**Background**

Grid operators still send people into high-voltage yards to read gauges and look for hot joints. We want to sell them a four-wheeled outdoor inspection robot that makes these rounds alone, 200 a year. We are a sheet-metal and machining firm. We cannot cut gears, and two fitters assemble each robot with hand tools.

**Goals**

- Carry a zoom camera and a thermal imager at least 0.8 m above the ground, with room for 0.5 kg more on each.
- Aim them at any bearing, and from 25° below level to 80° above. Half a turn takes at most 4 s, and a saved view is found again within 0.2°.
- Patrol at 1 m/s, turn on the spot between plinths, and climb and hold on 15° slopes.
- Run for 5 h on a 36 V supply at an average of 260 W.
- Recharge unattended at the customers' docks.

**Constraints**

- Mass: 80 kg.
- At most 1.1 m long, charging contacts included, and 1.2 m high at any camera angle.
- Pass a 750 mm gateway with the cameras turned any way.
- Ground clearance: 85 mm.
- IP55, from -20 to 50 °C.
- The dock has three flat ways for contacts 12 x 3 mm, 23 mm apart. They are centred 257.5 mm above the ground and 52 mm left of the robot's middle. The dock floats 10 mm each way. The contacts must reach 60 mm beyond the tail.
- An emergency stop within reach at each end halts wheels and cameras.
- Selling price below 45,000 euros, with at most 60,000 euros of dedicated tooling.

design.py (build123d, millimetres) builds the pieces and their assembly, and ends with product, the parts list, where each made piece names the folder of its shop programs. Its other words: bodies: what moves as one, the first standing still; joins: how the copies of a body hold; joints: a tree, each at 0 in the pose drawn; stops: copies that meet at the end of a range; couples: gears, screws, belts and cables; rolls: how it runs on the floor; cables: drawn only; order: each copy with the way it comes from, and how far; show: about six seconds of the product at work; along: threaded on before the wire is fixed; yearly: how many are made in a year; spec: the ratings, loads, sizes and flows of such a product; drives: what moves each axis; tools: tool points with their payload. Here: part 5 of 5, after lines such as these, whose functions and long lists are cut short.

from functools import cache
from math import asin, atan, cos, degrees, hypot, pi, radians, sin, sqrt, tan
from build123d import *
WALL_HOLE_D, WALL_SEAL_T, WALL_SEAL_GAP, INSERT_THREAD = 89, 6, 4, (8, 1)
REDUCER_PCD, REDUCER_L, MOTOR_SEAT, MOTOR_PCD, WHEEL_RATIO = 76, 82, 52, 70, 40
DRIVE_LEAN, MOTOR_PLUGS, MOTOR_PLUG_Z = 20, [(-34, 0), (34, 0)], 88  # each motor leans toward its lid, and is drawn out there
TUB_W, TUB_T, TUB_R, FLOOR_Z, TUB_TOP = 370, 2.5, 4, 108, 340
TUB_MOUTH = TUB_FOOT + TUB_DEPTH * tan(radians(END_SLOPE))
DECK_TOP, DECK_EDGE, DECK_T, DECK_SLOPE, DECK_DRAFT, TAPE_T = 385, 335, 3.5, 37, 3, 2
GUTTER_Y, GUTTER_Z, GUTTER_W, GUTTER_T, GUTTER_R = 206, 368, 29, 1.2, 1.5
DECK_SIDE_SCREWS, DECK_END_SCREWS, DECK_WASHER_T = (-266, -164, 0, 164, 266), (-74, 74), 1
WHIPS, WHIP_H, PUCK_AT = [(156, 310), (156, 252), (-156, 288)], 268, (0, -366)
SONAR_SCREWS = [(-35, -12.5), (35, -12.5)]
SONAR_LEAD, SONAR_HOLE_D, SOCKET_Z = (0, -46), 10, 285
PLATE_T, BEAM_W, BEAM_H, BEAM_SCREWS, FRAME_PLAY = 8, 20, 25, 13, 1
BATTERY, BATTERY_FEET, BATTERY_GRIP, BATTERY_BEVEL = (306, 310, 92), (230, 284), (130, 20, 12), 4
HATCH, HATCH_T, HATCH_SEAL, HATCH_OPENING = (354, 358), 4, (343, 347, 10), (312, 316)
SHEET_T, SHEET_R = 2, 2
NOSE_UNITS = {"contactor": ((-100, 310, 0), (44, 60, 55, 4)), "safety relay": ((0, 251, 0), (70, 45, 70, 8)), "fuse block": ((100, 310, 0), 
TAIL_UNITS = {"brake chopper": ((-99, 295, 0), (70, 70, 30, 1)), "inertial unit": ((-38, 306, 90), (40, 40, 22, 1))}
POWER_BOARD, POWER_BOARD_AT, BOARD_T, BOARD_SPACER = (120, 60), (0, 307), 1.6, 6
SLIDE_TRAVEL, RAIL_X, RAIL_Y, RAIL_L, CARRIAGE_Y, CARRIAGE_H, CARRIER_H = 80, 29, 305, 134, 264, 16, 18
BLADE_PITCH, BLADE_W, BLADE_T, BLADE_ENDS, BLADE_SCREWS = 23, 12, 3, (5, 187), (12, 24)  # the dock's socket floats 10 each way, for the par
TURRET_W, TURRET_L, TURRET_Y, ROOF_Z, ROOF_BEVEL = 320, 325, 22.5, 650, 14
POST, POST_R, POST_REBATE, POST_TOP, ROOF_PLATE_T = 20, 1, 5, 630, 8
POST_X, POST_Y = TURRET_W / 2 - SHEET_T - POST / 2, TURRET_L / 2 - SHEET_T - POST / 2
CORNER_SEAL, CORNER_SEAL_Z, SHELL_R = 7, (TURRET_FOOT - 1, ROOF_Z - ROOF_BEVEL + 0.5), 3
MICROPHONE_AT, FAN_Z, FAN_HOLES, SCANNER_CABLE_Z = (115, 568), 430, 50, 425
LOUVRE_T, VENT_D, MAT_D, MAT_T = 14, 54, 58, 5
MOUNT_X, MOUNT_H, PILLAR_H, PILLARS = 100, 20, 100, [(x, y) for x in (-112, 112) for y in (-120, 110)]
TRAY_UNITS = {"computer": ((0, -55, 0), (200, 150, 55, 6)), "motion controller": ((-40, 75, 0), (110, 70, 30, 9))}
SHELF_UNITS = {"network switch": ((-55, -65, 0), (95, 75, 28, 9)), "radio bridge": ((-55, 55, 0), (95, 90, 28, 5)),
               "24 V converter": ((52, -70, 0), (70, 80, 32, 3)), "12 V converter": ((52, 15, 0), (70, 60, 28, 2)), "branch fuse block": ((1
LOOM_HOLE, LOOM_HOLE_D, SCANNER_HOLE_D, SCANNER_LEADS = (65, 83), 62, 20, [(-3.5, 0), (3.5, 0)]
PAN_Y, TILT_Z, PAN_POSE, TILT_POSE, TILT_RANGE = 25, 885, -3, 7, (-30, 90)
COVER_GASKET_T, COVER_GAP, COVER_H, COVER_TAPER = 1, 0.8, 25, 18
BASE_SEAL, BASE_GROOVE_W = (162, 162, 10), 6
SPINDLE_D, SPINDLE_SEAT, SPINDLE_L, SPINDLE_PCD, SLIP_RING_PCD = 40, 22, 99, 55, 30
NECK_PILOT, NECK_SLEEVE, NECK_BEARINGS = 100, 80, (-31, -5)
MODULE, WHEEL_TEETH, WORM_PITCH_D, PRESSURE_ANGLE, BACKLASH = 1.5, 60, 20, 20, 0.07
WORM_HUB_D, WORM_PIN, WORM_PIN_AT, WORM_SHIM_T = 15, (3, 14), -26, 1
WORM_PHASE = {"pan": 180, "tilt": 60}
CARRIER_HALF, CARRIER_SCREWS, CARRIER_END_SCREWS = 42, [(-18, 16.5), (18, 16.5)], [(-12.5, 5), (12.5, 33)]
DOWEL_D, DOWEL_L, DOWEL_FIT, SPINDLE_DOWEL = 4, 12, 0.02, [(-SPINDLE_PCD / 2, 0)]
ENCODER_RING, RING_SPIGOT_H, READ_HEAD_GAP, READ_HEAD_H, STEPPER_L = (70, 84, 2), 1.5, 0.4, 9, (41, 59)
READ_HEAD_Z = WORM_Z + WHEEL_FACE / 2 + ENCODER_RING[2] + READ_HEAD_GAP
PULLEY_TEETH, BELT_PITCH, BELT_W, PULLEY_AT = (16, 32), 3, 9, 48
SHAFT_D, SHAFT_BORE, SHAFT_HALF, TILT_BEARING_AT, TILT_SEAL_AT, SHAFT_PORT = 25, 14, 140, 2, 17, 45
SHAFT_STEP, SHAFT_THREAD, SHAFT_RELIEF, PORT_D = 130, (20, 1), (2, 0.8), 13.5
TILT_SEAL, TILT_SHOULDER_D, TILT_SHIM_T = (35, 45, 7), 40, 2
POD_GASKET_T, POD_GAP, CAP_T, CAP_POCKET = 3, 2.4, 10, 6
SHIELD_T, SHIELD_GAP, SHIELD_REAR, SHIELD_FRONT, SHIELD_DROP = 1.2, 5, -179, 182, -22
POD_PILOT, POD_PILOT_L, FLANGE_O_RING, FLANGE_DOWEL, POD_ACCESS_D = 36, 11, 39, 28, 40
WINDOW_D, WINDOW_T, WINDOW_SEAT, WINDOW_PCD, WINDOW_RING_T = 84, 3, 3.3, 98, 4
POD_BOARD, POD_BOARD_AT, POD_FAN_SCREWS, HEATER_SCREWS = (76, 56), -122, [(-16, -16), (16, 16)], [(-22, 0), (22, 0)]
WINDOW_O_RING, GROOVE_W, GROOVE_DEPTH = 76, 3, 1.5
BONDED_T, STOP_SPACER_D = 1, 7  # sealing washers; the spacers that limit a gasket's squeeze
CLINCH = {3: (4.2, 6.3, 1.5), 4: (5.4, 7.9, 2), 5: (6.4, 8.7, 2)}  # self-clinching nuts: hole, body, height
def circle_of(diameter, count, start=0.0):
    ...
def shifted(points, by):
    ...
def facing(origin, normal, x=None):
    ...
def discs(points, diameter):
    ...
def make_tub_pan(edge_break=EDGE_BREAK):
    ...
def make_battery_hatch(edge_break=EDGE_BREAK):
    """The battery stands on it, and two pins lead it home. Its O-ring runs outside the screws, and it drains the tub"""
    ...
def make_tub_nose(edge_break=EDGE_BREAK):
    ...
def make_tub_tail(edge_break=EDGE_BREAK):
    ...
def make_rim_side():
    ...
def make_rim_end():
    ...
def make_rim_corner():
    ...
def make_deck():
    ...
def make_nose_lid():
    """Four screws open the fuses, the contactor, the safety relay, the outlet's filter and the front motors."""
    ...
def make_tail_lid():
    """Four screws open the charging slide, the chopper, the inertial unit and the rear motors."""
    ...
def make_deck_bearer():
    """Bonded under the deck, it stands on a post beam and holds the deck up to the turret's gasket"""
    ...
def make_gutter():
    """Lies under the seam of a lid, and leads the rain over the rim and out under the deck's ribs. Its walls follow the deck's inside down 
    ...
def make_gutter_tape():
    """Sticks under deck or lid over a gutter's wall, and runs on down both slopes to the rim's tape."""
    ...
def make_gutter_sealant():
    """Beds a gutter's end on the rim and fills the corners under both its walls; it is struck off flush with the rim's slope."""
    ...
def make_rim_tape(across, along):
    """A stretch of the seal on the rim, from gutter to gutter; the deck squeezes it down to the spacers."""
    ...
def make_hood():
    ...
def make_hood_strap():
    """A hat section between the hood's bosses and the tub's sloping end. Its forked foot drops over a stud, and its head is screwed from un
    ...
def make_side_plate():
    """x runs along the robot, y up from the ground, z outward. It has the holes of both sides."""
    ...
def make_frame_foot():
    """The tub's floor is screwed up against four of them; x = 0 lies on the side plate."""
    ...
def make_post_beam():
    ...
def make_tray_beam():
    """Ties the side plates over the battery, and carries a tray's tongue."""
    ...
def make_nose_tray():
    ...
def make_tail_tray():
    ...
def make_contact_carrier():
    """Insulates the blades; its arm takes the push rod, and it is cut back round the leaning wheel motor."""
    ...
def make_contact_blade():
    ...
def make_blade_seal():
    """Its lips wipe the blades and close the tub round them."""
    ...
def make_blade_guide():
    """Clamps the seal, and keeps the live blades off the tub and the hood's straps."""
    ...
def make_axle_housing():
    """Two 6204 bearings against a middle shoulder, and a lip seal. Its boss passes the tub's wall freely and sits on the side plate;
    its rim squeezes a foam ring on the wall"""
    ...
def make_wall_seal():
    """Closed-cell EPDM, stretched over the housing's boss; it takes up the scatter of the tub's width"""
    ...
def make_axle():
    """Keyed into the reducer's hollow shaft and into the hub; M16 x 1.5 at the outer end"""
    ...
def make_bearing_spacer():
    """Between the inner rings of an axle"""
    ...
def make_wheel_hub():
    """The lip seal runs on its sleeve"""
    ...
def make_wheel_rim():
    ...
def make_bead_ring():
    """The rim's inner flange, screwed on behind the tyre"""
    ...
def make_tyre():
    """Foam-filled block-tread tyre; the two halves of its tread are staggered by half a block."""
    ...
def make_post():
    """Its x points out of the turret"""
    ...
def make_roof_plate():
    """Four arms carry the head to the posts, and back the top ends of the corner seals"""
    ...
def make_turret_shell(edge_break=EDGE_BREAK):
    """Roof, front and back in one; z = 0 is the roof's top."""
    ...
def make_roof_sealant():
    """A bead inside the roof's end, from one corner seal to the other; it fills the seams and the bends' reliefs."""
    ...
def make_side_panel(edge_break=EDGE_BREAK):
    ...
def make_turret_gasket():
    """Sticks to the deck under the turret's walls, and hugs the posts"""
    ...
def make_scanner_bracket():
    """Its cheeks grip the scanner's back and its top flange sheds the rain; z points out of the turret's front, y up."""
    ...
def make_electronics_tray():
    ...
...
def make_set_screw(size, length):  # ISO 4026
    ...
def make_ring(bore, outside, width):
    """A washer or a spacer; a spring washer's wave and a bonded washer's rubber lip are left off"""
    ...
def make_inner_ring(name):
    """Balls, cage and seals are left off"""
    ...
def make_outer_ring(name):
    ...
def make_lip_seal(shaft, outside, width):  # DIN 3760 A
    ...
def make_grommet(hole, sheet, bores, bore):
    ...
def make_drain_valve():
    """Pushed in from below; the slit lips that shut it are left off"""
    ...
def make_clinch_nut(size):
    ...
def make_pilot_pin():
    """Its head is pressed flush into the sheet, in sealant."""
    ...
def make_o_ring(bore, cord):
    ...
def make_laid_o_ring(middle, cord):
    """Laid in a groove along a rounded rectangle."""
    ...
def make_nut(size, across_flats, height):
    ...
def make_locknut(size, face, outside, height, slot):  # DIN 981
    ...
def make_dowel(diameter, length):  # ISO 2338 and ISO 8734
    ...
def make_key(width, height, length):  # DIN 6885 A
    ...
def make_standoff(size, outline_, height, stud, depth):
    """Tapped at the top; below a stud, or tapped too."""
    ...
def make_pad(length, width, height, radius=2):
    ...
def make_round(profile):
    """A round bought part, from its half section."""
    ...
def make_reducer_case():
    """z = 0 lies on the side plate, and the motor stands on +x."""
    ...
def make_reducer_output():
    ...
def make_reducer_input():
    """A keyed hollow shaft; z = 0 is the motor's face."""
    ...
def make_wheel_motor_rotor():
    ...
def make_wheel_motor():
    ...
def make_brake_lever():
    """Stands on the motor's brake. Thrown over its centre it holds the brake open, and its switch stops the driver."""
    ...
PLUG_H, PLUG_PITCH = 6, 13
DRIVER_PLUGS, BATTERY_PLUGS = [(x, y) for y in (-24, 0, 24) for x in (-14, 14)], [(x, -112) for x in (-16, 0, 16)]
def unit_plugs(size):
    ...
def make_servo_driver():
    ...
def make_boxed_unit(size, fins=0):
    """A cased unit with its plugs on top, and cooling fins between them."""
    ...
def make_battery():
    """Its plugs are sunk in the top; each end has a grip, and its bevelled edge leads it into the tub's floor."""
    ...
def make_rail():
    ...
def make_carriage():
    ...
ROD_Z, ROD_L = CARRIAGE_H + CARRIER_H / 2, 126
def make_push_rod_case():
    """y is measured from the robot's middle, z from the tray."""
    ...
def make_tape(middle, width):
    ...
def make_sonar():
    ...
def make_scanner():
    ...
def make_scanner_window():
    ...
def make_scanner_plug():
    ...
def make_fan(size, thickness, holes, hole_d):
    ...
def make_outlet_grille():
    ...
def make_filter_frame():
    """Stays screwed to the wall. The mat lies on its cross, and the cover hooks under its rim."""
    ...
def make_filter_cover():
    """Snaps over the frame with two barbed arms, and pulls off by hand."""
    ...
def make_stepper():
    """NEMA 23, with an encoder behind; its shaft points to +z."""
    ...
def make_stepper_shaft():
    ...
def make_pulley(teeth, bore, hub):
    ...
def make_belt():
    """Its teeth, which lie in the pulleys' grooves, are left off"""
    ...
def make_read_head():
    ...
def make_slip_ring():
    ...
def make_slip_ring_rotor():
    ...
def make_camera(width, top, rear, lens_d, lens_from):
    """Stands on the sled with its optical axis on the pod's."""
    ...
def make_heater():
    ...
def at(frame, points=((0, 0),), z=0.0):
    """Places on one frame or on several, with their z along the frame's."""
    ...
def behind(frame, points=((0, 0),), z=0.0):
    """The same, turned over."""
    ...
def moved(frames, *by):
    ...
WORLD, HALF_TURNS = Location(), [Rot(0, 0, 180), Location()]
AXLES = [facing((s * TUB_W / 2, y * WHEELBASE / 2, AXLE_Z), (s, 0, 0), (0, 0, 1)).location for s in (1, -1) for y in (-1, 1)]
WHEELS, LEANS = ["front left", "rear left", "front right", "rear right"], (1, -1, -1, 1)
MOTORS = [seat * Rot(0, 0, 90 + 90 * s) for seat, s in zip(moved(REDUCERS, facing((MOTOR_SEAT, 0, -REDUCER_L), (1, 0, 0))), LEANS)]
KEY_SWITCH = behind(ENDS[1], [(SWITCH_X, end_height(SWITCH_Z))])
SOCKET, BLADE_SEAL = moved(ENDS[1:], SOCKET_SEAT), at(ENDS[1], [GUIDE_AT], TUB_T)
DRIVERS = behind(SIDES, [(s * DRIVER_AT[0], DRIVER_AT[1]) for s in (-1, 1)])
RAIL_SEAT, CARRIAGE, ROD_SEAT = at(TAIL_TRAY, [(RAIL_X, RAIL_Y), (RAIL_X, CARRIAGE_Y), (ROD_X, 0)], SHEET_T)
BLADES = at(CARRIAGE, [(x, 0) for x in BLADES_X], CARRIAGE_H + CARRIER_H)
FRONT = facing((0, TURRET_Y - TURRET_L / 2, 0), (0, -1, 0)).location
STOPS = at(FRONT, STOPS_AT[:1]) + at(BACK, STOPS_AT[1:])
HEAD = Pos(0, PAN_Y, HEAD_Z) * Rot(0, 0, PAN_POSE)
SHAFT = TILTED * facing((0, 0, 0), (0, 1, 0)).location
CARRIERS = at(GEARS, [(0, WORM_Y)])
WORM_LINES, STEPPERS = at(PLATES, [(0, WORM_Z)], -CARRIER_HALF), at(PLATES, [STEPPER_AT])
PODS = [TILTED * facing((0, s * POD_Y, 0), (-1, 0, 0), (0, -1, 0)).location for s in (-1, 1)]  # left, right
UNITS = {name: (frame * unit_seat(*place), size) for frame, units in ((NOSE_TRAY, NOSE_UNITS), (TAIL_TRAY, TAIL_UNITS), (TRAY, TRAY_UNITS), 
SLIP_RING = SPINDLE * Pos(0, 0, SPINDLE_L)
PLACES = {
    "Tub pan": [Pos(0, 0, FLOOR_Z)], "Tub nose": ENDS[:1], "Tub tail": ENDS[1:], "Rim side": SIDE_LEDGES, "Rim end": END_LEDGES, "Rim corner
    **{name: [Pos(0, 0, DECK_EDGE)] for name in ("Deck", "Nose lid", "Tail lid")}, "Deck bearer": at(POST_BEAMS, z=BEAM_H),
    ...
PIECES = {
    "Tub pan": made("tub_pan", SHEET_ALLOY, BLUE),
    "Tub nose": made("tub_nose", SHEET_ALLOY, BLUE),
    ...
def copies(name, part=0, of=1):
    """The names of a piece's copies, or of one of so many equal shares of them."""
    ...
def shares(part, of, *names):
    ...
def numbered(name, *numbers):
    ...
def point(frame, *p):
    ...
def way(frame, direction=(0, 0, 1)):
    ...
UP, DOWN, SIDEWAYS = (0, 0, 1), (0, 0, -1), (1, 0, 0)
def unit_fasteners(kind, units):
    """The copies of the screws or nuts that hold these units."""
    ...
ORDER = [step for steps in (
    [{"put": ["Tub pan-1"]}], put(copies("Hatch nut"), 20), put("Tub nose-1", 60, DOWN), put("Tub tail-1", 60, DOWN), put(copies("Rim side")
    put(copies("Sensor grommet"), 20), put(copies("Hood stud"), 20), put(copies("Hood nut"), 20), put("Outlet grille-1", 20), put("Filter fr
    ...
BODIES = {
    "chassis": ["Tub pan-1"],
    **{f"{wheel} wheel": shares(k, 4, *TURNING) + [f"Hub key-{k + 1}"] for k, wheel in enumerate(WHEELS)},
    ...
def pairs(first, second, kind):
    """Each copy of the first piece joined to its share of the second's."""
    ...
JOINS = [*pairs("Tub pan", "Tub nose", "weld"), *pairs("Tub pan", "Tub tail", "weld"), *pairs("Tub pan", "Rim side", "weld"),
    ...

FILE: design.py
         *pairs("Axle housing", "Axle bearing outer ring", "press"), *pairs("Axle", "Axle bearing inner ring", "press"), *pairs("Axle housing", "Axle seal", "press"),
         *pairs("Pan neck", "Pan bearing outer ring", "press"), *pairs("Pan base", "Pan seal", "press"),
         *pairs("Side cover", "Tilt bearing outer ring", "press"), *pairs("Side cover", "Tilt seal", "press"),
         *pairs("Worm carrier", "Worm bearing outer ring", "press"), *[join for piece in ("Worm bearing inner ring", "Worm pin") for join in pairs("Worm shaft", piece, "press")], *pairs("Worm", "Worm pin", "press"),
         *pairs("Head housing", "Cover dowel", "press"), ["Pod flange-1", "Stop pin-1", "press"], *pairs("Pod flange", "Flange dowel", "press"), *pairs("Pan base", "Spindle dowel", "press"),
         ["Left pod body-1", "Pod plug-1", "press"], ["Right pod body-1", "Pod plug-2", "press"],
         *[[sheet, foot, "press"] for k, sheet in enumerate(["Nose tray-1", *copies("Camera sled")]) for foot in copies("Board standoff", k, 3)],
         *pairs("Camera sled", "Sled nut", "press"), *pairs("Scanner bracket", "Bracket nut", "press"), *pairs("Tub pan", "Hatch nut", "press"),
         *[[host, plug, "press"] for k, host in enumerate(["Pan neck-1", *copies("Side cover")]) for plug in copies("Blanking plug", k, 3)], ["Tilt shaft-1", "Port sleeve-1", "press"],
         *[[sheet, nut, "press"] for sheet, units in (("Nose tray-1", NOSE_UNITS), ("Tail tray-1", TAIL_UNITS), ("Electronics tray-1", TRAY_UNITS), ("Electronics shelf-1", SHELF_UNITS))
           for nut in unit_fasteners("Unit nut", units)],
         *pairs("Tail tray", "Slide nut", "press"), *pairs("Tail tray", "Rail nut", "press"), *pairs("Battery hatch", "Hatch pin", "press"),
         *pairs("Filter frame", "Filter cover", "snap"),
         *pairs("Gutter", "Gutter sealant", "glue"), *pairs("Turret shell", "Roof sealant", "glue"), *[[post, seal, "glue"] for post, seal in zip(numbered("Post", 2, 4, 1, 3), copies("Corner seal"))],
         ["Deck-1", "Turret gasket-1", "glue"], ["Side cover-2", "Thermal pad-1", "glue"]]


def hinge(name, on, frame, direction=UP, **more):
    return {"name": name, "type": "hinge", "on": on, "moves": more.pop("moves", name), "at": point(frame, 0, 0, 0), "axis": way(frame, direction), **more}


# The tilt's range is the controller's; the stop pin meets the end of its groove OVERTRAVEL beyond
JOINTS = [*[hinge(f"{wheel} wheel", "chassis", Pos(axle.position), SIDEWAYS) for wheel, axle in zip(WHEELS, AXLES)],
          *[hinge(f"{wheel} rotor", "chassis", motor) for wheel, motor in zip(WHEELS, MOTORS)],
          hinge("pan", "chassis", HEAD, moves="head"), hinge("tilt", "head", SHAFT, moves="pods", range=[angle - TILT_POSE for angle in TILT_RANGE]),
          *[hinge(f"{axis} {part}", "head", frames[k]) for k, axis in enumerate(WORM_PHASE) for part, frames in (("worm", WORM_LINES), ("rotor", STEPPERS))],
          {"name": "charge", "type": "slide", "on": "chassis", "moves": "charging head", "at": point(CARRIAGE, 0, 0, 7), "axis": [0, 1, 0], "range": [0, SLIDE_TRAVEL]}]
COUPLES = [*[{"follows": f"{wheel} rotor", "drive": f"{wheel} wheel", "ratio": WHEEL_RATIO * (1 if k < 2 else -1), "between": shares(k, 4, "Reducer input", "Reducer output"), "unit": True} for k, wheel in enumerate(WHEELS)],
           {"follows": "pan worm", "drive": "pan", "ratio": -WHEEL_TEETH, "between": ["Worm-1", "Pan wheel-1"]},
           {"follows": "tilt worm", "drive": "tilt", "ratio": WHEEL_TEETH, "between": ["Worm-2", "Tilt wheel-1"]},
           *[{"follows": f"{axis} rotor", "drive": f"{axis} worm", "between": shares(k, 2, "Motor pulley", "Worm pulley"), "belt": f"Belt-{k + 1}"} for k, axis in enumerate(WORM_PHASE)]]
# Wheels: 0.64 N m x 40 x 0.9. Each brake holds 26 N m at the wheel: the leading pair slows the robot at 0.35 g, and the others would lift at 0.5 g.
# Head: 0.25 N m at 1200 rpm x 120 x 0.35; stalled at the board's limit of 1.41 A the motor gives 0.47 N m. The greased worms lock themselves.
# Their throated wheels bear about 180 MPa at the rated torque and 260 stalled. Backlash and wear are taken up at the eccentrics: 0.29 mm each way.
DRIVES = [*[{"joint": f"{wheel} wheel", "by": shares(k, 4, "Wheel motor", "Wheel motor rotor"), "rated": 23, "peak": 55, "speed": 450, "brake": True} for k, wheel in enumerate(WHEELS)],
          *[{"joint": axis, "by": shares(k, 2, "Stepper motor", "Stepper rotor"), "rated": 10, "peak": 20, "speed": (60, 30)[k]} for k, axis in enumerate(WORM_PHASE)],
          {"joint": "charge", "by": ["Push rod case-1", "Push rod-1"], "rated": 150, "peak": 200, "speed": 15}]

# ---------------------------------------------------------------- cables

PLUG_SEAT = BOARD_T + 3
# Where leads end; each leaves along its terminal's z
TERMINALS = {
    **{name: at(place, unit_plugs(size), size[2]) for name, (place, size) in UNITS.items()},
    "battery": at(PLACES["Battery"], BATTERY_PLUGS, BATTERY[2]), "charging socket": behind(SOCKET, z=-24),
    **{f"{wheel} driver": at(DRIVERS[k], DRIVER_PLUGS, 22 + PLUG_H) for wheel, k in zip(WHEELS, (0, 1, 3, 2))},
    **{f"{wheel} motor": at(motor, MOTOR_PLUGS, MOTOR_PLUG_Z) for wheel, motor in zip(WHEELS, MOTORS)},
    "power board": at(PLACES["Power board"], [POWER_PLUGS["battery"], POWER_PLUGS["converters"], POWER_PLUGS["control"], *shifted([(-4, 0), (0, 0), (4, 0)], POWER_PLUGS["dock"])], PLUG_SEAT),
    "stop button": behind(STOPS, z=-48), "key switch": behind(KEY_SWITCH, z=-34), "microphone": behind(PLACES["Microphone"], z=-24),
    "sonar grommet": PLACES["Sensor grommet"], "whip": behind(PLACES["Antenna base"], z=-12), "puck": behind(PLACES["Satellite antenna"], z=-14),
    "push rod": at(PLACES["Push rod case"], [(0, 250)], 36), "blade loop": moved(BLADES, facing((0, 46, 69), (0, -1, 0))),
    "scanner": behind(FRONT, shifted(SCANNER_LEADS, (0, SCANNER_CABLE_Z)), 7), "fan": moved(PLACES["Turret fan"], facing((0, -30, 12), (0, -1, 0))),
    "slip ring": behind(SLIP_RING, circle_of(11, 5, 216), -40), "slip ring rotor": at(PLACES["Slip ring rotor"], circle_of(4.4, 3, 90), 15),
    "head board": at(PLACES["Head board"], HEAD_PLUGS.values(), PLUG_SEAT), "shaft port": moved([SHAFT], *[facing((15, y, SHAFT_PORT), (1, 0, 0)) for y in (-2, 2)]),
    **{f"{axis} stepper": behind(stepper, [(-10, 0), (10, 0)], -STEPPER_L[1]) for axis, stepper in zip(WORM_PHASE, STEPPERS)},
    "read head": moved(CARRIERS, facing((-CARRIER_HALF, -24, READ_HEAD_Z + 4), (-1, 0, 0))),
    "pod board": at(PLACES["Pod board"], POD_PLUGS.values(), PLUG_SEAT), "camera": [behind(pod, [(POD_PLUGS["camera"][0], 12)], rear)[0] for pod, rear in zip(PODS, (16, 22))],
    "pod fan": at(PLACES["Pod fan"], [(0, 19)], 10), "heater": at(PLACES["Pod heater"], [(POD_PLUGS["heater"][0], 0)], 4),
}


def through(body, frame, *points):
    return [(body, (frame * Pos(*p)).position) for p in points]


def lead(body, terminal, number, out):
    """From a terminal straight out to the first corner."""
    return through(body, TERMINALS[terminal][number], (0, 0, 0), (0, 0, out))


def cable(diameter, colour, route):
    """Straight runs between corners, each corner rounded to a little over three diameters."""
    spot = lambda body, p, heading: [body, [round(v, 2) for v in p], [round(v, 4) + 0.0 for v in heading]]
    headings = [(b - a).normalized() for (_, a), (_, b) in zip(route, route[1:])]
    points = [spot(*route[0], headings[0])]
    for (body, corner), before, after in zip(route[1:], headings, headings[1:]):
        setback = (3 * diameter + 1) * tan(radians(before.get_angle(after)) / 2)
        if setback > 0.5:
            points += [spot(body, corner - before * setback, before), spot(body, corner + after * setback, after)]
    return {"d": diameter, "finish": f"{colour} rubber", "through": points + [spot(*route[-1], headings[-1])]}


def run(diameter, colour, start, end, *corners_, body="chassis", before=(), after=()):
    """From one terminal to another; the corners are in the robot's frame, or in the head's."""
    first, last = lead(body, *start), lead(body, *end)[::-1]
    middle = first[bool(before):] + through(body, HEAD if body == "head" else WORLD, *corners_) + last[:2 - bool(after)]
    return cable(diameter, colour, [*before, *[p for k, p in enumerate(middle) if not k or (p[1] - middle[k - 1][1]).length > 2], *after])


def blade_loop(k):
    """A ring lug under the blade's screw, and a loop that rolls with the slide."""
    y, top = BLADE_SCREWS[1], BLADE_T + 4.5
    return through("charging head", BLADES[k], (0, y, top), (0, y, 22)) + through("chassis", BLADES[k], (0, 92, 22), (0, 92, 69))


def sonar_lead(k):
    """From the grommet in the tub's end up to the sensor's underside."""
    sensor, foot = PLACES["Ultrasonic sensor"][k], SONAR_SCREWS[0][1] - 14
    return through("chassis", PLACES["Sensor grommet"][k], (0, 0, -12)) + through("chassis", sensor, (0, foot - 14, -8), (0, foot, -8))


def pod_feed(k):
    """From the shaft's port along its bore to a pod's board, in a loop that reaches out of the pod's open back. Its plug, 8 x 5, passes port and bore."""
    side, (x, y) = 2 * k - 1, POD_PLUGS["supply"]
    loop = [(28 * side, 0, 0), (28 * side, 0, -140), (28 * side, 36, -140), (28 * side, 36, -50), (x, 36, -50), (x, 36, POD_BOARD_AT - y)]
    return through("pods", SHAFT, (0, 2 * side, SHAFT_PORT)) + through("pods", PODS[k], *loop) + lead("pods", "pod board", 4 * k, 0)[:1]


# Rails
#   36 V: the battery, 80 A, switched by the key switch, to the fuse block. Its three leads lie in loops that let it down to the lift table,
#     where they are unplugged.
#   36 V drives: through the contactor, which precharges them, and a 30 A fuse a side to the four servo drivers: 7 A each at rated torque,
#     17 A for seconds at peak. The brake chopper takes what they give back while the battery is full or cold.
#   36 V auxiliary: 15 A fuse, to the power board and on to both converters. The dock charges at 8 A through the blades and the board's relay,
#     and takes its current down before that opens.
#   Charging by hand, 8 A: from the socket through a 10 A fuse straight to the battery, which it wakes when flat.
#     Under 5 C the battery first warms itself with 100 W from dock or socket.
#   24 V, 10 A, to the branch fuse block: computer 3 A, scanner 3 A, motion controller 2 A (it feeds the drivers' logic, sonars and inertial unit),
#     and on one lead to the safety relay its logic and the contactor's coil 2 A, brakes and push rod 3 A, head 4 A.
#   24 V brakes, 1.2 A: from the safety relay's second contact along the drivers to their brake outputs, and to the push rod's bridge.
#   24 V head, 2.8 A with both axes at work: from its third contact on a lead of its own, over four 2 A slip ring ways a pole, to the head board.
#   12 V, 5 A, to the branch fuse block: network switch 2 A, radio bridge 2 A, turret fan 2 A, and over three slip ring ways a pole both pods 4 A.
# Drives and inputs
#   Each wheel motor has one cable for its windings and brake and one for its encoder and the brake lever's switch, both from its driver.
#   One cable links the four drivers: CAN and logic supply enter it at the motion controller, brake supply and safe torque off at the safety relay.
#   Both stop buttons open the two channels of the safety relay. Its four contacts cut the contactor, the brakes, the head and the drivers' torque;
#     it resets only while the contactor's mirror contact shows that open.
#   The push rod, both sonars, the inertial unit, the safety relay's reset and the power board's relay and monitor hang on the motion controller.
#   Microphone and satellite antenna go to the computer, the scanner to the switch, the three whips to the radio bridge.
#     The whips' leads lie in loops under the tail lid, which let it be lifted 120 while they are plugged.
#   The head board drives both steppers at 1.41 A, and reads their encoders and the two angle read heads; RS-485 links it to the computer.
#     Its seven leads lie in loops that let its cover stand 100 off the housing while they are plugged.
#   Each pod's feed carries 12 V to its board, for camera, fan and heater, and two Ethernet pairs; each camera has its own lead from the slip ring to its own port of the switch.
# The ties that hold the cables to frame and trays are left off
CABLES = [
    run(6, "orange", ("front left driver", 3, 23), ("front left motor", 0, 6), (130, -309, 301), (81, -299, 315)),
    run(6, "orange", ("rear left driver", 2, 19), ("rear left motor", 0, 11), (125, 302, 266), (99, 315, 305)),
    run(6, "orange", ("front right driver", 2, 22), ("front right motor", 0, 5), (-129, -314, 295), (-81, -296, 314)),
    run(6, "orange", ("rear right driver", 3, 19), ("rear right motor", 0, 13), (-125, 306, 275), (-96, 314, 309)),
    run(7, "red", ("fuse block", 0, 19), ("contactor", 0, 37)),
    run(7, "red", ("contactor", 1, 24), ("fuse block", 1, 19), (-19, -350, 294)),
    run(6, "black", ("fuse block", 2, 25), ("power board", 0, 16)),
    run(7, "red", ("battery", 0, 12), ("fuse block", 4, 34), (54, -109, 333), (34, -317, 378)),
    run(7, "black", ("battery", 1, 9), ("fuse block", 5, 31), (65, -145, 316), (24, -354, 374)),
    run(7, "black", ("fuse block", 3, 21), ("front left driver", 0, 9), (11, -295, 282)),
    run(7, "black", ("fuse block", 6, 9), ("front right driver", 1, 21)),
    run(6, "black", ("front left driver", 1, 20), ("rear left driver", 0, 20), (126, 8, 357)),
    run(6, "black", ("front right driver", 0, 31), ("rear right driver", 1, 34), (-142, -210, 310), (-144, 212, 314)),
    run(4, "green", ("front left driver", 2, 82), ("front left motor", 1, 13), (56, -219, 321)),
    run(4, "green", ("rear left driver", 3, 11), ("rear left motor", 1, 11), (123, 255, 316), (123, 218, 327)),
    run(4, "green", ("front right driver", 3, 15), ("front right motor", 1, 13), (-134, -222, 321)),
    run(4, "green", ("rear right driver", 2, 13), ("rear right motor", 1, 20), (-125, 217, 313)),
    run(4, "purple", ("rear left driver", 4, 15), ("front left driver", 5, 14), (150, -18, 258), (134, -157, 260)),
    run(4, "purple", ("front left driver", 4, 7), ("front right driver", 5, 4), (118, -311, 278)),
    run(4, "purple", ("front right driver", 4, 14), ("rear right driver", 5, 14), (-135, -46, 262)),
    run(3, "grey", ("safety relay", 0, 13), ("contactor", 2, 10)),
    run(3, "grey", ("safety relay", 4, 11), ("contactor", 3, 6), (69, -282, 301)),
    run(4, "yellow", ("safety relay", 5, 15), ("rear right driver", 4, 13), (-112, 84, 281)),
    run(5, "black", ("rear left driver", 1, 59), ("brake chopper", 0, 14)),
    run(5, "red", ("charging socket", 0, 4), ("fuse block", 7, 15), (62, 280, 299), (27, 203, 296), (10, 152, 295), (-46, -21, 289), (-74, -88, 285), (-128, -218, 276), (-121, -292, 270)),
    run(4, "yellow", ("stop button", 0, 22), ("safety relay", 1, 18), (98, -60, 600), (87, 97, 590), (87, 97, 370)),
    run(4, "yellow", ("stop button", 1, 16), ("safety relay", 2, 20), (80, 106, 580), (80, 106, 376)),
    run(3, "grey", ("key switch", 0, 4), ("battery", 2, 12), (-41, 253, 295), (115, 82, 364), (128, -100, 331)),
    run(3.5, "red", ("blade loop", 0, 63), ("power board", 3, 6), (28, 210, 323), (39, -273, 262), before=blade_loop(0)),
    run(3.5, "grey", ("blade loop", 1, 29), ("power board", 4, 9), (59, -96, 287), (39, -276, 266), before=blade_loop(1)),
    run(3.5, "black", ("blade loop", 2, 6), ("power board", 5, 67), (62, 289, 313), before=blade_loop(2)),
    run(5, "black", ("24 V converter", 2, 13), ("branch fuse block", 3, 22)),
    run(4, "black", ("12 V converter", 1, 12), ("branch fuse block", 7, 17)),
    run(5, "black", ("branch fuse block", 0, 22), ("scanner", 1, 29), (88, -79, 544), (54, -112, 503)),
    run(5, "blue", ("network switch", 0, 12), ("scanner", 0, 24), (-70, -36, 546), (-53, -110, 509)),
    run(6, "red", ("branch fuse block", 8, 27), ("safety relay", 6, 16), (80, 82, 541), (66, 87, 385)),
    run(5, "red", ("safety relay", 7, 14), ("slip ring", 2, 55), (50, 89, 384), (42, 95, 497)),
    run(4, "black", ("branch fuse block", 6, 6), ("slip ring", 3, 72)),
    run(5, "blue", ("network switch", 1, 85), ("slip ring", 0, 114), (-65, 15, 610)),
    run(5, "blue", ("network switch", 5, 10), ("slip ring", 4, 57), (-25, 18, 630)),
    run(4, "blue", ("network switch", 2, 14), ("radio bridge", 0, 14)),
    run(4, "black", ("branch fuse block", 4, 13), ("network switch", 4, 12), (51, -16, 547)),
    run(4, "black", ("branch fuse block", 5, 25), ("radio bridge", 1, 15)),
    run(5, "black", ("24 V converter", 1, 23), ("12 V converter", 0, 20)),
    run(6, "black", ("power board", 1, 13), ("24 V converter", 0, 27), (-47, -248, 264), (58, 85, 384), (56, 82, 520)),
    run(4, "purple", ("motion controller", 8, 19), ("rear left driver", 5, 13), (16, 85, 425), (123, 204, 297)),
    run(4, "yellow", ("motion controller", 7, 18), ("safety relay", 3, 18), (28, 97, 421), (45, 97, 387)),
    run(4, "grey", ("motion controller", 6, 18), ("power board", 2, 10), (33, 104, 414), (59, 89, 381)),
    run(4, "black", ("branch fuse block", 1, 12), ("computer", 5, 11), (124, -31, 545), (134, -2, 491)),
    run(4, "black", ("branch fuse block", 2, 19), ("motion controller", 5, 11), (122, -16, 541), (135, 19, 491)),
    run(4, "blue", ("network switch", 3, 16), ("computer", 0, 19), (-131, 16, 536), (-131, 27, 477)),
    run(3, "grey", ("computer", 1, 12), ("motion controller", 0, 28), (-27, 120, 454)),
    run(3, "grey", ("computer", 3, 9), ("slip ring", 1, 109), (57, 97, 494), (44, 85, 532)),
    run(3, "grey", ("computer", 4, 32), ("microphone", 0, 139), (133, 30, 490), (132, 26, 565)),
    run(3, "grey", ("motion controller", 4, 15), ("push rod", 0, 6), (41, 111, 416), (56, 143, 355)),
    run(3, "grey", ("motion controller", 3, 15), ("inertial unit", 0, 7), (48, 103, 408), (27, 126, 353)),
    run(3, "grey", ("motion controller", 2, 13), ("sonar grommet", 0, 4), (40, 102, 418), (54, 98, 386), (7, 13, 344), (-73, -301, 192), after=sonar_lead(0)),
    run(3, "grey", ("motion controller", 1, 15), ("sonar grommet", 1, 7), (10, 131, 423), (56, 126, 391), (16, 182, 316), (-24, 330, 241), after=sonar_lead(1)),
    run(3, "black", ("computer", 2, 13), ("puck", 0, 16), (8, 46, 456), (77, 85, 384), (46, -117, 339)),
    run(3, "black", ("radio bridge", 2, 15), ("whip", 0, 15), (62, 129, 496), (84, 124, 386), (123, 174, 329), (126, 360, 358), (156, 360, 358)),
    run(3, "black", ("radio bridge", 3, 6), ("whip", 1, 12), (-33, 110, 535), (37, 108, 501), (80, 129, 384), (110, 166, 338), (114, 330, 365), (140, 330, 365)),
    run(3, "black", ("radio bridge", 4, 17), ("whip", 2, 15), (36, 103, 505), (60, 114, 449), (60, 112, 375), (26, 142, 347), (-30, 186, 337), (-120, 345, 358), (-156, 345, 358)),
    run(2.5, "red", ("branch fuse block", 9, 13), ("fan", 0, 5), (29, 145, 497)),
    run(3.5, "black", ("slip ring rotor", 0, 6), ("head board", 0, 12), (-81, 14, 141), (-59, 15, 165), body="head"),

    run(3.5, "blue", ("slip ring rotor", 1, 16), ("shaft port", 0, 34), (53, 14, 80), body="head", after=pod_feed(0)),
    run(3.5, "blue", ("slip ring rotor", 2, 6), ("shaft port", 1, 39), (2, 12, 80), (-18, 22, 92), (-37, 27, 112), (39, 44, 131), body="head", after=pod_feed(1)),
    run(3.5, "black", ("head board", 1, 12), ("pan stepper", 0, 54), (-77, 56, 93), body="head"),
    run(3, "grey", ("head board", 3, 4), ("pan stepper", 1, 53), (-59, 12, 120), body="head"),
    run(3.5, "black", ("head board", 2, 12), ("tilt stepper", 0, 26), (15, 57, 207), (-25, -11, 215), (-50, -12, 136), body="head"),
    run(3, "grey", ("head board", 4, 112), ("tilt stepper", 1, 49), body="head"),
    run(2.5, "grey", ("head board", 5, 81), ("read head", 0, 24), body="head"),
    run(2.5, "grey", ("head board", 6, 18), ("read head", 1, 19), (-12, 18, 99), (-68, -11, 66), body="head"),
    *[run(diameter, "black", ("pod board", 4 * k + number, up), (part, k, out), body="pods") for k in (0, 1)
      for number, (diameter, part, up, out) in enumerate(((4, "camera", 38.9, 30), (2.5, "pod fan", 16, 16.6), (2.5, "heater", 16, 22.6)), 1)],
]


def placed(name, piece):
    return [place * piece for place in PLACES[name]]


if __name__ == "__main__":
    assembly = Compound(children=[
        *placed("Tub pan", make_tub_pan()),  # Tub pan
        *placed("Tub nose", make_tub_nose()),  # Tub nose
        *placed("Tub tail", make_tub_tail()),  # Tub tail
        *placed("Rim side", make_rim_side()),  # Rim side
        *placed("Rim end", make_rim_end()),  # Rim end
        *placed("Rim corner", make_rim_corner()),  # Rim corner
        *placed("Deck", make_deck()),  # Deck
        *placed("Nose lid", make_nose_lid()),  # Nose lid
        *placed("Tail lid", make_tail_lid()),  # Tail lid
        *placed("Deck bearer", make_deck_bearer()),  # Deck bearer
        *placed("Gutter", make_gutter()),  # Gutter
        *placed("Gutter screw", make_button_screw(4, 6)),  # Gutter screw
        *placed("Gutter sealant", make_gutter_sealant()),  # Gutter sealant
        *placed("Gutter tape", make_gutter_tape()),  # Gutter tape
        *placed("Deck tape", make_rim_tape((0, TUB_W), (GUTTER_W / 2 - GUTTER_Y, GUTTER_Y - GUTTER_W / 2))),  # Deck tape
        *placed("Lid tape", make_rim_tape((-TUB_W, TUB_W), (GUTTER_Y + GUTTER_W / 2, 2 * TUB_MOUTH))),  # Lid tape
        *placed("Deck screw", make_button_screw(4, 12)),  # Deck screw
        *placed("Deck washer", make_ring(4, 8, DECK_WASHER_T)),  # Deck washer
        *placed("Deck spacer", make_ring(4.3, STOP_SPACER_D, TAPE_T)),  # Deck spacer
        *placed("Hood", make_hood()),  # Hood
        *placed("Hood strap", make_hood_strap()),  # Hood strap
        *placed("Hood strap screw", make_pan_screw(2.9, 9.5)),  # Hood strap screw
        *placed("Hood screw", make_pan_screw(2.9, 9.5)),  # Hood screw
        *placed("Hood stud", make_shoulder_screw(3, 4.5, 2.5)),  # Hood stud
        *placed("Hood nut", make_nut(3, 5.5, 1.5)),  # Hood nut
        *placed("Ultrasonic sensor", make_sonar()),  # Ultrasonic sensor
        *placed("Sensor screw", make_pan_screw(2.9, 9.5)),  # Sensor screw
        *placed("Sensor grommet", make_grommet(SONAR_HOLE_D, TUB_T, [(0, 0)], 3)),  # Sensor grommet
        *placed("Outlet grille", make_outlet_grille()),  # Outlet grille
        *placed("Charging socket", make_round([(0, -24), (7, -24), (7, -14), (8, -14), (8, 0), (12, 0), (12, 3), (10.5, 3), (10.5, 12), (9, 14), (0, 14)])),  # Charging socket
        *placed("Stop button body", make_round([(0, -48), (10, -48), (10, -14), (11, -14), (11, 0), (15, 0), (15, 7), (13, 10), (10, 10), (10, 25), (6, 25), (6, 5), (0, 5)])),  # Stop button body
        *placed("Stop button", make_round([(0, 5), (6, 5), (6, 25), (11, 25), (11, 29), (20, 31), (20, 39, 3), (11, 42, 30), (0, 42)])),  # Stop button
        *placed("Stop button nut", make_nut(22, 27, 5)),  # Stop button nut
        *placed("Key switch", make_round([(0, -34), (7, -34), (7, -16), (8, -16), (8, 0), (10, 0), (10, 3), (8, 5), (0, 5)])),  # Key switch
        *placed("Microphone", make_round([(0, -24), (7, -24), (7, -14), (8, -14), (8, 0), (12, 0), (12, 2), (10, 4), (0, 4)])),  # Microphone
        *placed("Panel nut", make_nut(16, 24, 8)),  # Panel nut
        *placed("Antenna base", make_round([(0, -12), (3, -12), (3, 0), (8, 0), (8, 30), (0, 30)])),  # Antenna base
        *placed("Antenna whip", make_round([(0, 30), (8, 30), (7.5, 40), (3, 54), *[p for z in (110, 190) for p in ((1.3, z - 1), (2.8, z), (2.8, z + 18), (1.3, z + 19))], (1.3, WHIP_H - 12), (2.2, WHIP_H - 11), (2.2, WHIP_H), (0, WHIP_H)])),  # Antenna whip
        *placed("Antenna nut", make_nut(6, 10, 5.2)),  # Antenna nut
        *placed("Satellite antenna", make_round([(0, -14), (6, -14), (6, 0), (26, 0), (26, 5), (25, 5), (25, 6), (25.7, 6), (25, 18, 3), (0, 18)])),  # Satellite antenna
        *placed("Satellite antenna nut", make_nut(12, 18, 6)),  # Satellite antenna nut
        *placed("Side plate", make_side_plate()),  # Side plate
        *placed("Post beam", make_post_beam()),  # Post beam
        *placed("Tray beam", make_tray_beam()),  # Tray beam
        *placed("Frame foot", make_frame_foot()),  # Frame foot
        *placed("Foot screw", make_countersunk_screw(5, 16)),  # Foot screw
        *placed("Floor washer", make_ring(6.7, 11, BONDED_T)),  # Floor washer
        *placed("Floor screw", make_button_screw(6, 16)),  # Floor screw
        *placed("Frame screw", make_countersunk_screw(5, 16)),  # Frame screw
        *placed("Battery", make_battery()),  # Battery
        *placed("Drain valve", make_drain_valve()),  # Drain valve
        *placed("Battery hatch", make_battery_hatch()),  # Battery hatch
        *placed("Hatch pin", make_pilot_pin()),  # Hatch pin
        *placed("Hatch O-ring", make_laid_o_ring(HATCH_SEAL, 2)),  # Hatch O-ring
        *placed("Hatch nut", make_clinch_nut(5)),  # Hatch nut
        *placed("Hatch washer", make_ring(5.7, 10, BONDED_T)),  # Hatch washer
        *placed("Hatch screw", make_button_screw(5, 12)),  # Hatch screw
        *placed("Battery washer", make_ring(6.7, 11, BONDED_T)),  # Battery washer
        *placed("Battery screw", make_button_screw(6, 16)),  # Battery screw
        *placed("Nose tray", make_nose_tray()),  # Nose tray
        *placed("Tail tray", make_tail_tray()),  # Tail tray
        *placed("Tray screw", make_cap_screw(4, 8)),  # Tray screw
        *placed("Tongue screw", make_cap_screw(4, 8)),  # Tongue screw
        *placed("Servo driver", make_servo_driver()),  # Servo driver
        *placed("Driver screw", make_cap_screw(4, 8)),  # Driver screw
        *placed("Contactor", make_boxed_unit(UNITS["contactor"][1])),  # Contactor
        *placed("Safety relay", make_boxed_unit(UNITS["safety relay"][1])),  # Safety relay
        *placed("Fuse block", make_boxed_unit(UNITS["fuse block"][1])),  # Fuse block
        *placed("Brake chopper", make_boxed_unit(UNITS["brake chopper"][1], 8)),  # Brake chopper
        *placed("Inertial unit", make_boxed_unit(UNITS["inertial unit"][1])),  # Inertial unit
        *placed("Computer", make_boxed_unit(UNITS["computer"][1], 16)),  # Computer
        *placed("Motion controller", make_boxed_unit(UNITS["motion controller"][1])),  # Motion controller
        *placed("Network switch", make_boxed_unit(UNITS["network switch"][1])),  # Network switch
        *placed("Radio bridge", make_boxed_unit(UNITS["radio bridge"][1])),  # Radio bridge
        *placed("24 V converter", make_boxed_unit(UNITS["24 V converter"][1], 8)),  # 24 V converter
        *placed("12 V converter", make_boxed_unit(UNITS["12 V converter"][1], 8)),  # 12 V converter
        *placed("Branch fuse block", make_boxed_unit(UNITS["branch fuse block"][1])),  # Branch fuse block
        *placed("Unit screw", make_cap_screw(4, 8)),  # Unit screw
        *placed("Unit nut", make_clinch_nut(4)),  # Unit nut
        *placed("Slide rail", make_rail()),  # Slide rail
        *placed("Slide carriage", make_carriage()),  # Slide carriage
        *placed("Rail screw", make_cap_screw(3, 10)),  # Rail screw
        *placed("Rail nut", make_clinch_nut(3)),  # Rail nut
        *placed("Push rod case", make_push_rod_case()),  # Push rod case
        *placed("Push rod", make_round([(0, -ROD_L), (7, -ROD_L), (7, 6 - ROD_L), (5, 6 - ROD_L), (5, 0), (2.5, 0), (2.5, -9), (0, -9)])),  # Push rod
        *placed("Slide screw", make_cap_screw(4, 8)),  # Slide screw
        *placed("Slide nut", make_clinch_nut(4)),  # Slide nut
        *placed("Contact carrier", make_contact_carrier()),  # Contact carrier
        *placed("Carriage screw", make_cap_screw(3, 16)),  # Carriage screw
        *placed("Rod screw", make_cap_screw(5, 16)),  # Rod screw
        *placed("Contact blade", make_contact_blade()),  # Contact blade
        *placed("Blade washer", make_ring(4.3, 9, 0.5)),  # Blade washer
        *placed("Blade screw", make_cap_screw(4, 12)),  # Blade screw
        *placed("Blade seal", make_blade_seal()),  # Blade seal
        *placed("Blade guide", make_blade_guide()),  # Blade guide
        *placed("Guide screw", make_pan_screw(2.9, 9.5)),  # Guide screw
        *placed("Reducer case", make_reducer_case()),  # Reducer case
        *placed("Reducer output", make_reducer_output()),  # Reducer output
        *placed("Reducer input", make_reducer_input()),  # Reducer input
        *placed("Reducer screw", make_countersunk_screw(5, 16)),  # Reducer screw
        *placed("Wheel motor", make_wheel_motor()),  # Wheel motor
        *placed("Wheel motor rotor", make_wheel_motor_rotor()),  # Wheel motor rotor
        *placed("Brake lever", make_brake_lever()),  # Brake lever
        *placed("Motor screw", make_cap_screw(4, 16)),  # Motor screw
        *placed("Axle housing", make_axle_housing()),  # Axle housing
        *placed("Wall seal", make_wall_seal()),  # Wall seal
        *placed("Thread insert", make_ring(6, INSERT_THREAD[0], -PLATE_T)),  # Thread insert
        *placed("Housing washer", make_ring(6.7, 11, BONDED_T)),  # Housing washer
        *placed("Housing screw", make_cap_screw(6, 25)),  # Housing screw
        *placed("Axle bearing inner ring", make_inner_ring("6204")),  # Axle bearing inner ring
        *placed("Axle bearing outer ring", make_outer_ring("6204")),  # Axle bearing outer ring
        *placed("Axle", make_axle()),  # Axle
        *placed("Bearing spacer", make_bearing_spacer()),  # Bearing spacer
        *placed("Hub shim", make_ring(20.1, 28, 2)),  # Hub shim
        *placed("Axle seal", make_lip_seal(32, 47, 7)),  # Axle seal
        *placed("Reducer key", make_key(5, 5, 28)),  # Reducer key
        *placed("Hub key", make_key(6, 6, 20)),  # Hub key
        *placed("Wheel hub", make_wheel_hub()),  # Wheel hub
        *placed("Axle washer", make_ring(17, 30, 3)),  # Axle washer
        *placed("Axle nut, thread lock", make_nut(16, 24, 8)),  # Axle nut, thread lock
        *placed("Wheel rim", make_wheel_rim()),  # Wheel rim
        *placed("Tyre", make_tyre()),  # Tyre
        *placed("Bead ring", make_bead_ring()),  # Bead ring
        *placed("Bead screw, thread lock", make_cap_screw(5, 12)),  # Bead screw, thread lock
        *placed("Wheel screw, thread lock", make_cap_screw(8, 20)),  # Wheel screw, thread lock
        *placed("Post", make_post()),  # Post
        *placed("Post screw", make_cap_screw(6, 35)),  # Post screw
        *placed("Roof plate", make_roof_plate()),  # Roof plate
        *placed("Roof screw", make_cap_screw(5, 16)),  # Roof screw
        *placed("Roof spacer", make_ring(8.5, 18, ROOF_Z - SHEET_T - POST_TOP - ROOF_PLATE_T)),  # Roof spacer
        *placed("Turret shell", make_turret_shell()),  # Turret shell
        *placed("Roof sealant", make_roof_sealant()),  # Roof sealant
        *placed("Shell screw", make_button_screw(4, 10)),  # Shell screw
        *placed("Side panel", make_side_panel()),  # Side panel
        *placed("Panel screw", make_knob_screw(5, 8, 14, 10)),  # Panel screw
        *placed("Panel tape", make_pad(2 * POST_Y + POST - 2 * POST_REBATE, 8, 4.5, 0)),  # Panel tape
        *placed("Corner seal", make_pad(CORNER_SEAL, CORNER_SEAL, CORNER_SEAL_Z[1] - CORNER_SEAL_Z[0], 0)),  # Corner seal
        *placed("Turret fan", make_fan(60, 20, FAN_HOLES, 4)),  # Turret fan
        *placed("Filter frame", make_filter_frame()),  # Filter frame
        *placed("Filter screw", make_button_screw(4, 12)),  # Filter screw
        *placed("Filter cover", make_filter_cover()),  # Filter cover
        *placed("Scanner bracket", make_scanner_bracket()),  # Scanner bracket
        *placed("Bracket screw", make_cap_screw(5, 8)),  # Bracket screw
        *placed("Laser scanner", make_scanner()),  # Laser scanner
        *placed("Scanner window", make_scanner_window()),  # Scanner window
        *placed("Scanner plug", make_scanner_plug()),  # Scanner plug
        *placed("Scanner screw", make_button_screw(6, 12)),  # Scanner screw
        *placed("Rubber mount", make_standoff(4, discs([(0, 0)], 15), MOUNT_H, 8, 7)),  # Rubber mount
        *placed("Mount screw", make_cap_screw(4, 8)),  # Mount screw
        *placed("Electronics tray", make_electronics_tray()),  # Electronics tray
        *placed("Electronics shelf", make_electronics_shelf()),  # Electronics shelf
        *placed("Pillar", make_standoff(4, hexagon(8), PILLAR_H, 0, 10)),  # Pillar
        *placed("Pillar screw", make_cap_screw(4, 8)),  # Pillar screw
        *placed("Pan base", make_pan_base()),  # Pan base
        *placed("Base washer", make_ring(8.7, 16, BONDED_T)),  # Base washer
        *placed("Base tape", make_tape(BASE_SEAL, BASE_GROOVE_W - 1)),  # Base tape
        *placed("Base screw", make_cap_screw(8, 30)),  # Base screw
        *placed("Pan seal", make_lip_seal(NECK_SLEEVE, 100, 10)),  # Pan seal
        *placed("Pan spindle", make_pan_spindle()),  # Pan spindle
        *placed("Spindle screw", make_cap_screw(6, 20)),  # Spindle screw
        *placed("Spindle dowel", make_dowel(DOWEL_D, DOWEL_L)),  # Spindle dowel
        *placed("Pan bearing inner ring", make_inner_ring("7008")),  # Pan bearing inner ring
        *placed("Pan bearing outer ring", make_outer_ring("7008")),  # Pan bearing outer ring
        *placed("Pan spacer", make_pan_spacer()),  # Pan spacer
        *placed("Pan key", make_key(8, 7, 20)),  # Pan key
        *placed("Pan wheel", make_pan_wheel()),  # Pan wheel
        *placed("Pan locknut", make_locknut(SPINDLE_D, 50, 58, 9, (6, 2.5))),  # Pan locknut
        *placed("Encoder ring", make_ring(*ENCODER_RING)),  # Encoder ring
        *placed("Slip ring", make_slip_ring()),  # Slip ring
        *placed("Slip ring rotor", make_slip_ring_rotor()),  # Slip ring rotor
        *placed("Slip ring screw", make_pan_screw(3, 6)),  # Slip ring screw
        *placed("Slip ring fork", make_slip_ring_fork()),  # Slip ring fork
        *placed("Fork screw", make_cap_screw(4, 8)),  # Fork screw
        *placed("Pan neck", make_pan_neck()),  # Pan neck
        *placed("Neck screw", make_cap_screw(5, 20)),  # Neck screw
        *placed("Head housing", make_head_housing()),  # Head housing
        *placed("Plug screw", make_button_screw(4, 6)),  # Plug screw
        *placed("Side cover", make_side_cover()),  # Side cover
        *placed("Cover gasket", make_cover_gasket()),  # Cover gasket
        *placed("Cover spacer", make_ring(4.3, STOP_SPACER_D, COVER_GAP)),  # Cover spacer
        *placed("Cover dowel", make_dowel(DOWEL_D, DOWEL_L)),  # Cover dowel
        *placed("Cover screw", make_cap_screw(4, 16)),  # Cover screw
        *placed("Drain screw", make_button_screw(4, 6)),  # Drain screw
        *placed("Tilt seal", make_lip_seal(*TILT_SEAL)),  # Tilt seal
        *placed("Tilt bearing inner ring", make_inner_ring("6005")),  # Tilt bearing inner ring
        *placed("Tilt bearing outer ring", make_outer_ring("6005")),  # Tilt bearing outer ring
        *placed("Worm carrier", make_worm_carrier()),  # Worm carrier
        *placed("Mesh eccentric", make_mesh_eccentric()),  # Mesh eccentric
        *placed("Eccentric set screw", make_set_screw(3, 5)),  # Eccentric set screw
        *placed("Pan carrier screw", make_cap_screw(4, 30)),  # Pan carrier screw
        *placed("Tilt carrier screw", make_cap_screw(4, 25)),  # Tilt carrier screw
        *placed("Blanking plug", make_round([(0, -4.5), (3.6, -4.5), (4.4, -3), (3.6, -2.5), (4.4, -1), (3.6, -0.5), (3.6, 0), (0, 0)])),  # Blanking plug
        *placed("Worm", make_worm()),  # Worm
        *placed("Worm shaft", make_worm_shaft()),  # Worm shaft
        *placed("Worm pin", make_dowel(*WORM_PIN)),  # Worm pin
        *placed("Worm bearing inner ring", make_inner_ring("6000")),  # Worm bearing inner ring
        *placed("Worm bearing outer ring", make_outer_ring("6000")),  # Worm bearing outer ring
        *placed("Worm shim", make_ring(19.1, 25.9, WORM_SHIM_T)),  # Worm shim
        *placed("Motor plate", make_motor_plate()),  # Motor plate
        *placed("Plate screw", make_button_screw(4, 12)),  # Plate screw
        *placed("Worm cap", make_worm_cap()),  # Worm cap
        *placed("Worm cap screw", make_cap_screw(4, 8)),  # Worm cap screw
        *placed("Stepper motor", make_stepper()),  # Stepper motor
        *placed("Stepper rotor", make_stepper_shaft()),  # Stepper rotor
        *placed("Stepper screw", make_button_screw(4, 10)),  # Stepper screw
        *placed("Motor pulley", make_pulley(PULLEY_TEETH[0], 6.35, 16)),  # Motor pulley
        *placed("Worm pulley", make_pulley(PULLEY_TEETH[1], 8, 18)),  # Worm pulley
        *placed("Pulley set screw, thread lock", make_set_screw(3, 5)),  # Pulley set screw, thread lock
        *placed("Belt", make_belt()),  # Belt
        *placed("Encoder read head", make_read_head()),  # Encoder read head
        *placed("Read head screw", make_cap_screw(3, 20)),  # Read head screw
        *placed("Tilt shaft", make_tilt_shaft()),  # Tilt shaft
        *placed("Tilt wheel", make_tilt_wheel()),  # Tilt wheel
        *placed("Tilt shim", make_ring(25.1, 32, TILT_SHIM_T)),  # Tilt shim
        *placed("Flange O-ring", make_o_ring(FLANGE_O_RING, 2)),  # Flange O-ring
        *placed("Port sleeve", make_ring(11, PORT_D + 0.4, 7)),  # Port sleeve
        *placed("Flange key", make_key(6, 6, 20)),  # Flange key
        *placed("Pod flange", make_pod_flange()),  # Pod flange
        *placed("Flange screw", make_cap_screw(5, 12)),  # Flange screw
        *placed("Stop pin", make_dowel(5, 14)),  # Stop pin
        *placed("Flange dowel", make_dowel(DOWEL_D, DOWEL_L)),  # Flange dowel
        *placed("Pod washer", make_ring(20.1, 32, TILT_SHIM_T)),  # Pod washer
        *placed("Pod nut, thread lock", make_locknut(SHAFT_THREAD[0], 26, 32, 6, (4, 2))),  # Pod nut, thread lock
        *placed("Pod plug", make_round([(0, 0), (17, 0), (17, -6), (19.6, -6), (20.4, -4.5), (19.6, -3.5), (20.4, -2), (19.6, -1), (19.6, 0), (22, 0), (22, 1.5), (0, 1.5)])),  # Pod plug
        *placed("Left pod body", make_left_pod_body()),  # Left pod body
        *placed("Right pod body", make_right_pod_body()),  # Right pod body
        *placed("Left sunshield", make_left_sunshield()),  # Left sunshield
        *placed("Right sunshield", make_right_sunshield()),  # Right sunshield
        *placed("Shield spacer", make_ring(4.3, 9, SHIELD_GAP)),  # Shield spacer
        *placed("Shield screw", make_button_screw(4, 12)),  # Shield screw
        *placed("Pod gasket", make_pod_gasket()),  # Pod gasket
        *placed("Cap spacer", make_ring(4.3, STOP_SPACER_D, POD_GAP)),  # Cap spacer
        *placed("Front cap", make_front_cap()),  # Front cap
        *placed("Rear cap", make_rear_cap()),  # Rear cap
        *placed("Cap screw", make_countersunk_screw(4, 20)),  # Cap screw
        *placed("Glass window", make_round([(0, 0), (WINDOW_D / 2, 0), (WINDOW_D / 2, WINDOW_T), (0, WINDOW_T)])),  # Glass window
        *placed("Germanium window", make_round([(0, 0), (WINDOW_D / 2, 0), (WINDOW_D / 2, WINDOW_T), (0, WINDOW_T)])),  # Germanium window
        *placed("Window O-ring", make_o_ring(WINDOW_O_RING, 2)),  # Window O-ring
        *placed("Window ring", make_window_ring()),  # Window ring
        *placed("Window screw", make_pan_screw(3, 8)),  # Window screw
        *placed("Camera sled", make_camera_sled()),  # Camera sled
        *placed("Sled screw", make_pan_screw(3, 6)),  # Sled screw
        *placed("Zoom camera", make_camera(60, 30, 16, 54, 102)),  # Zoom camera
        *placed("Thermal imager", make_camera(68, 34, 22, 66, 96)),  # Thermal imager
        *placed("Camera screw", screw([(3.175, 0), (6, 0), (6, 3), (0, 3)], 6.35, 8, 4, 2)),  # Camera screw
        *placed("Pod heater", make_heater()),  # Pod heater
        *placed("Heater screw", make_pan_screw(3, 8)),  # Heater screw
        *placed("Pod fan", make_fan(40, 10, 32, 3.3)),  # Pod fan
        *placed("Pod fan screw", make_cap_screw(3, 16)),  # Pod fan screw
        *placed("Desiccant", make_pad(40, 36, 9)),  # Desiccant
        *placed("Power board", make_power_board()),  # Power board
        *placed("Head board", make_head_board()),  # Head board
        *placed("Pod board", make_pod_board()),  # Pod board
        *placed("Board spacer", make_standoff(3, hexagon(5.5), BOARD_SPACER, 5, 5)),  # Board spacer
        *placed("Board standoff", make_ring(3, CLINCH[3][0], SHEET_T + BOARD_SPACER)),  # Board standoff
        *placed("Sled nut", make_clinch_nut(3)),  # Sled nut
        *placed("Bracket nut", make_clinch_nut(5)),  # Bracket nut
        *placed("Scanner grommet", make_grommet(SCANNER_HOLE_D, SHEET_T, SCANNER_LEADS, 5)),  # Scanner grommet
        *placed("Loom grommet", make_grommet(LOOM_HOLE_D, SHEET_T, [(0, 0)], LOOM_HOLE_D - 4)),  # Loom grommet
        *placed("Vent mat", make_round([(0, 0), (MAT_D / 2, 0), (MAT_D / 2, MAT_T), (0, MAT_T)])),  # Vent mat
        *placed("Thermal pad", make_pad(10, 54, BOARD_SPACER + 0.5)),  # Thermal pad
        *placed("Turret gasket", make_turret_gasket()),  # Turret gasket
        *placed("Board screw", make_pan_screw(3, 6)),  # Board screw
    ])

product = {
    "name": "Four-wheeled outdoor substation inspection robot",
    "yearly": 200,
    "pieces": PIECES,
    "bodies": BODIES,
    "joins": JOINS,
    "joints": JOINTS,
    "couples": COUPLES,
    "drives": DRIVES,
    "stops": [{"joint": "charge", "at": end, "between": ["Push rod-1", "Push rod case-1"]} for end in (0, SLIDE_TRAVEL)],
    "rolls": {"along": [0, -1, 0], "wheels": [[f"{wheel} wheel", f"Tyre-{k + 1}"] for k, wheel in enumerate(WHEELS)]},
    # The cameras are among the pieces; the payload is what a pod may carry besides
    "tools": [{"on": camera, "at": point(pod, 0, 0, 136), "payload_kg": 0.5} for camera, pod in zip(("Zoom camera-1", "Thermal imager-1"), PODS)],
    "cables": CABLES,
    "order": ORDER,
    "show": [{"move": {"roll": 450}, "seconds": 1.5}, {"move": {"pan": 93, "tilt": 55}, "seconds": 1.5}, {"move": {"pan": 200, "tilt": -25}, "seconds": 1.5},
             {"move": {"roll": 0, "pan": 0, "tilt": 0}, "seconds": 2}, {"move": {"charge": SLIDE_TRAVEL}, "seconds": 1}],
    "spec": {"grams": 80000, "volts": 36, "watts": 260, "ip": 55, "run_hours": 5, "use": "vehicle, outdoor", "celsius": [-20, 50], "hot": {heater: 60 for heater in copies("Pod heater")}},
}
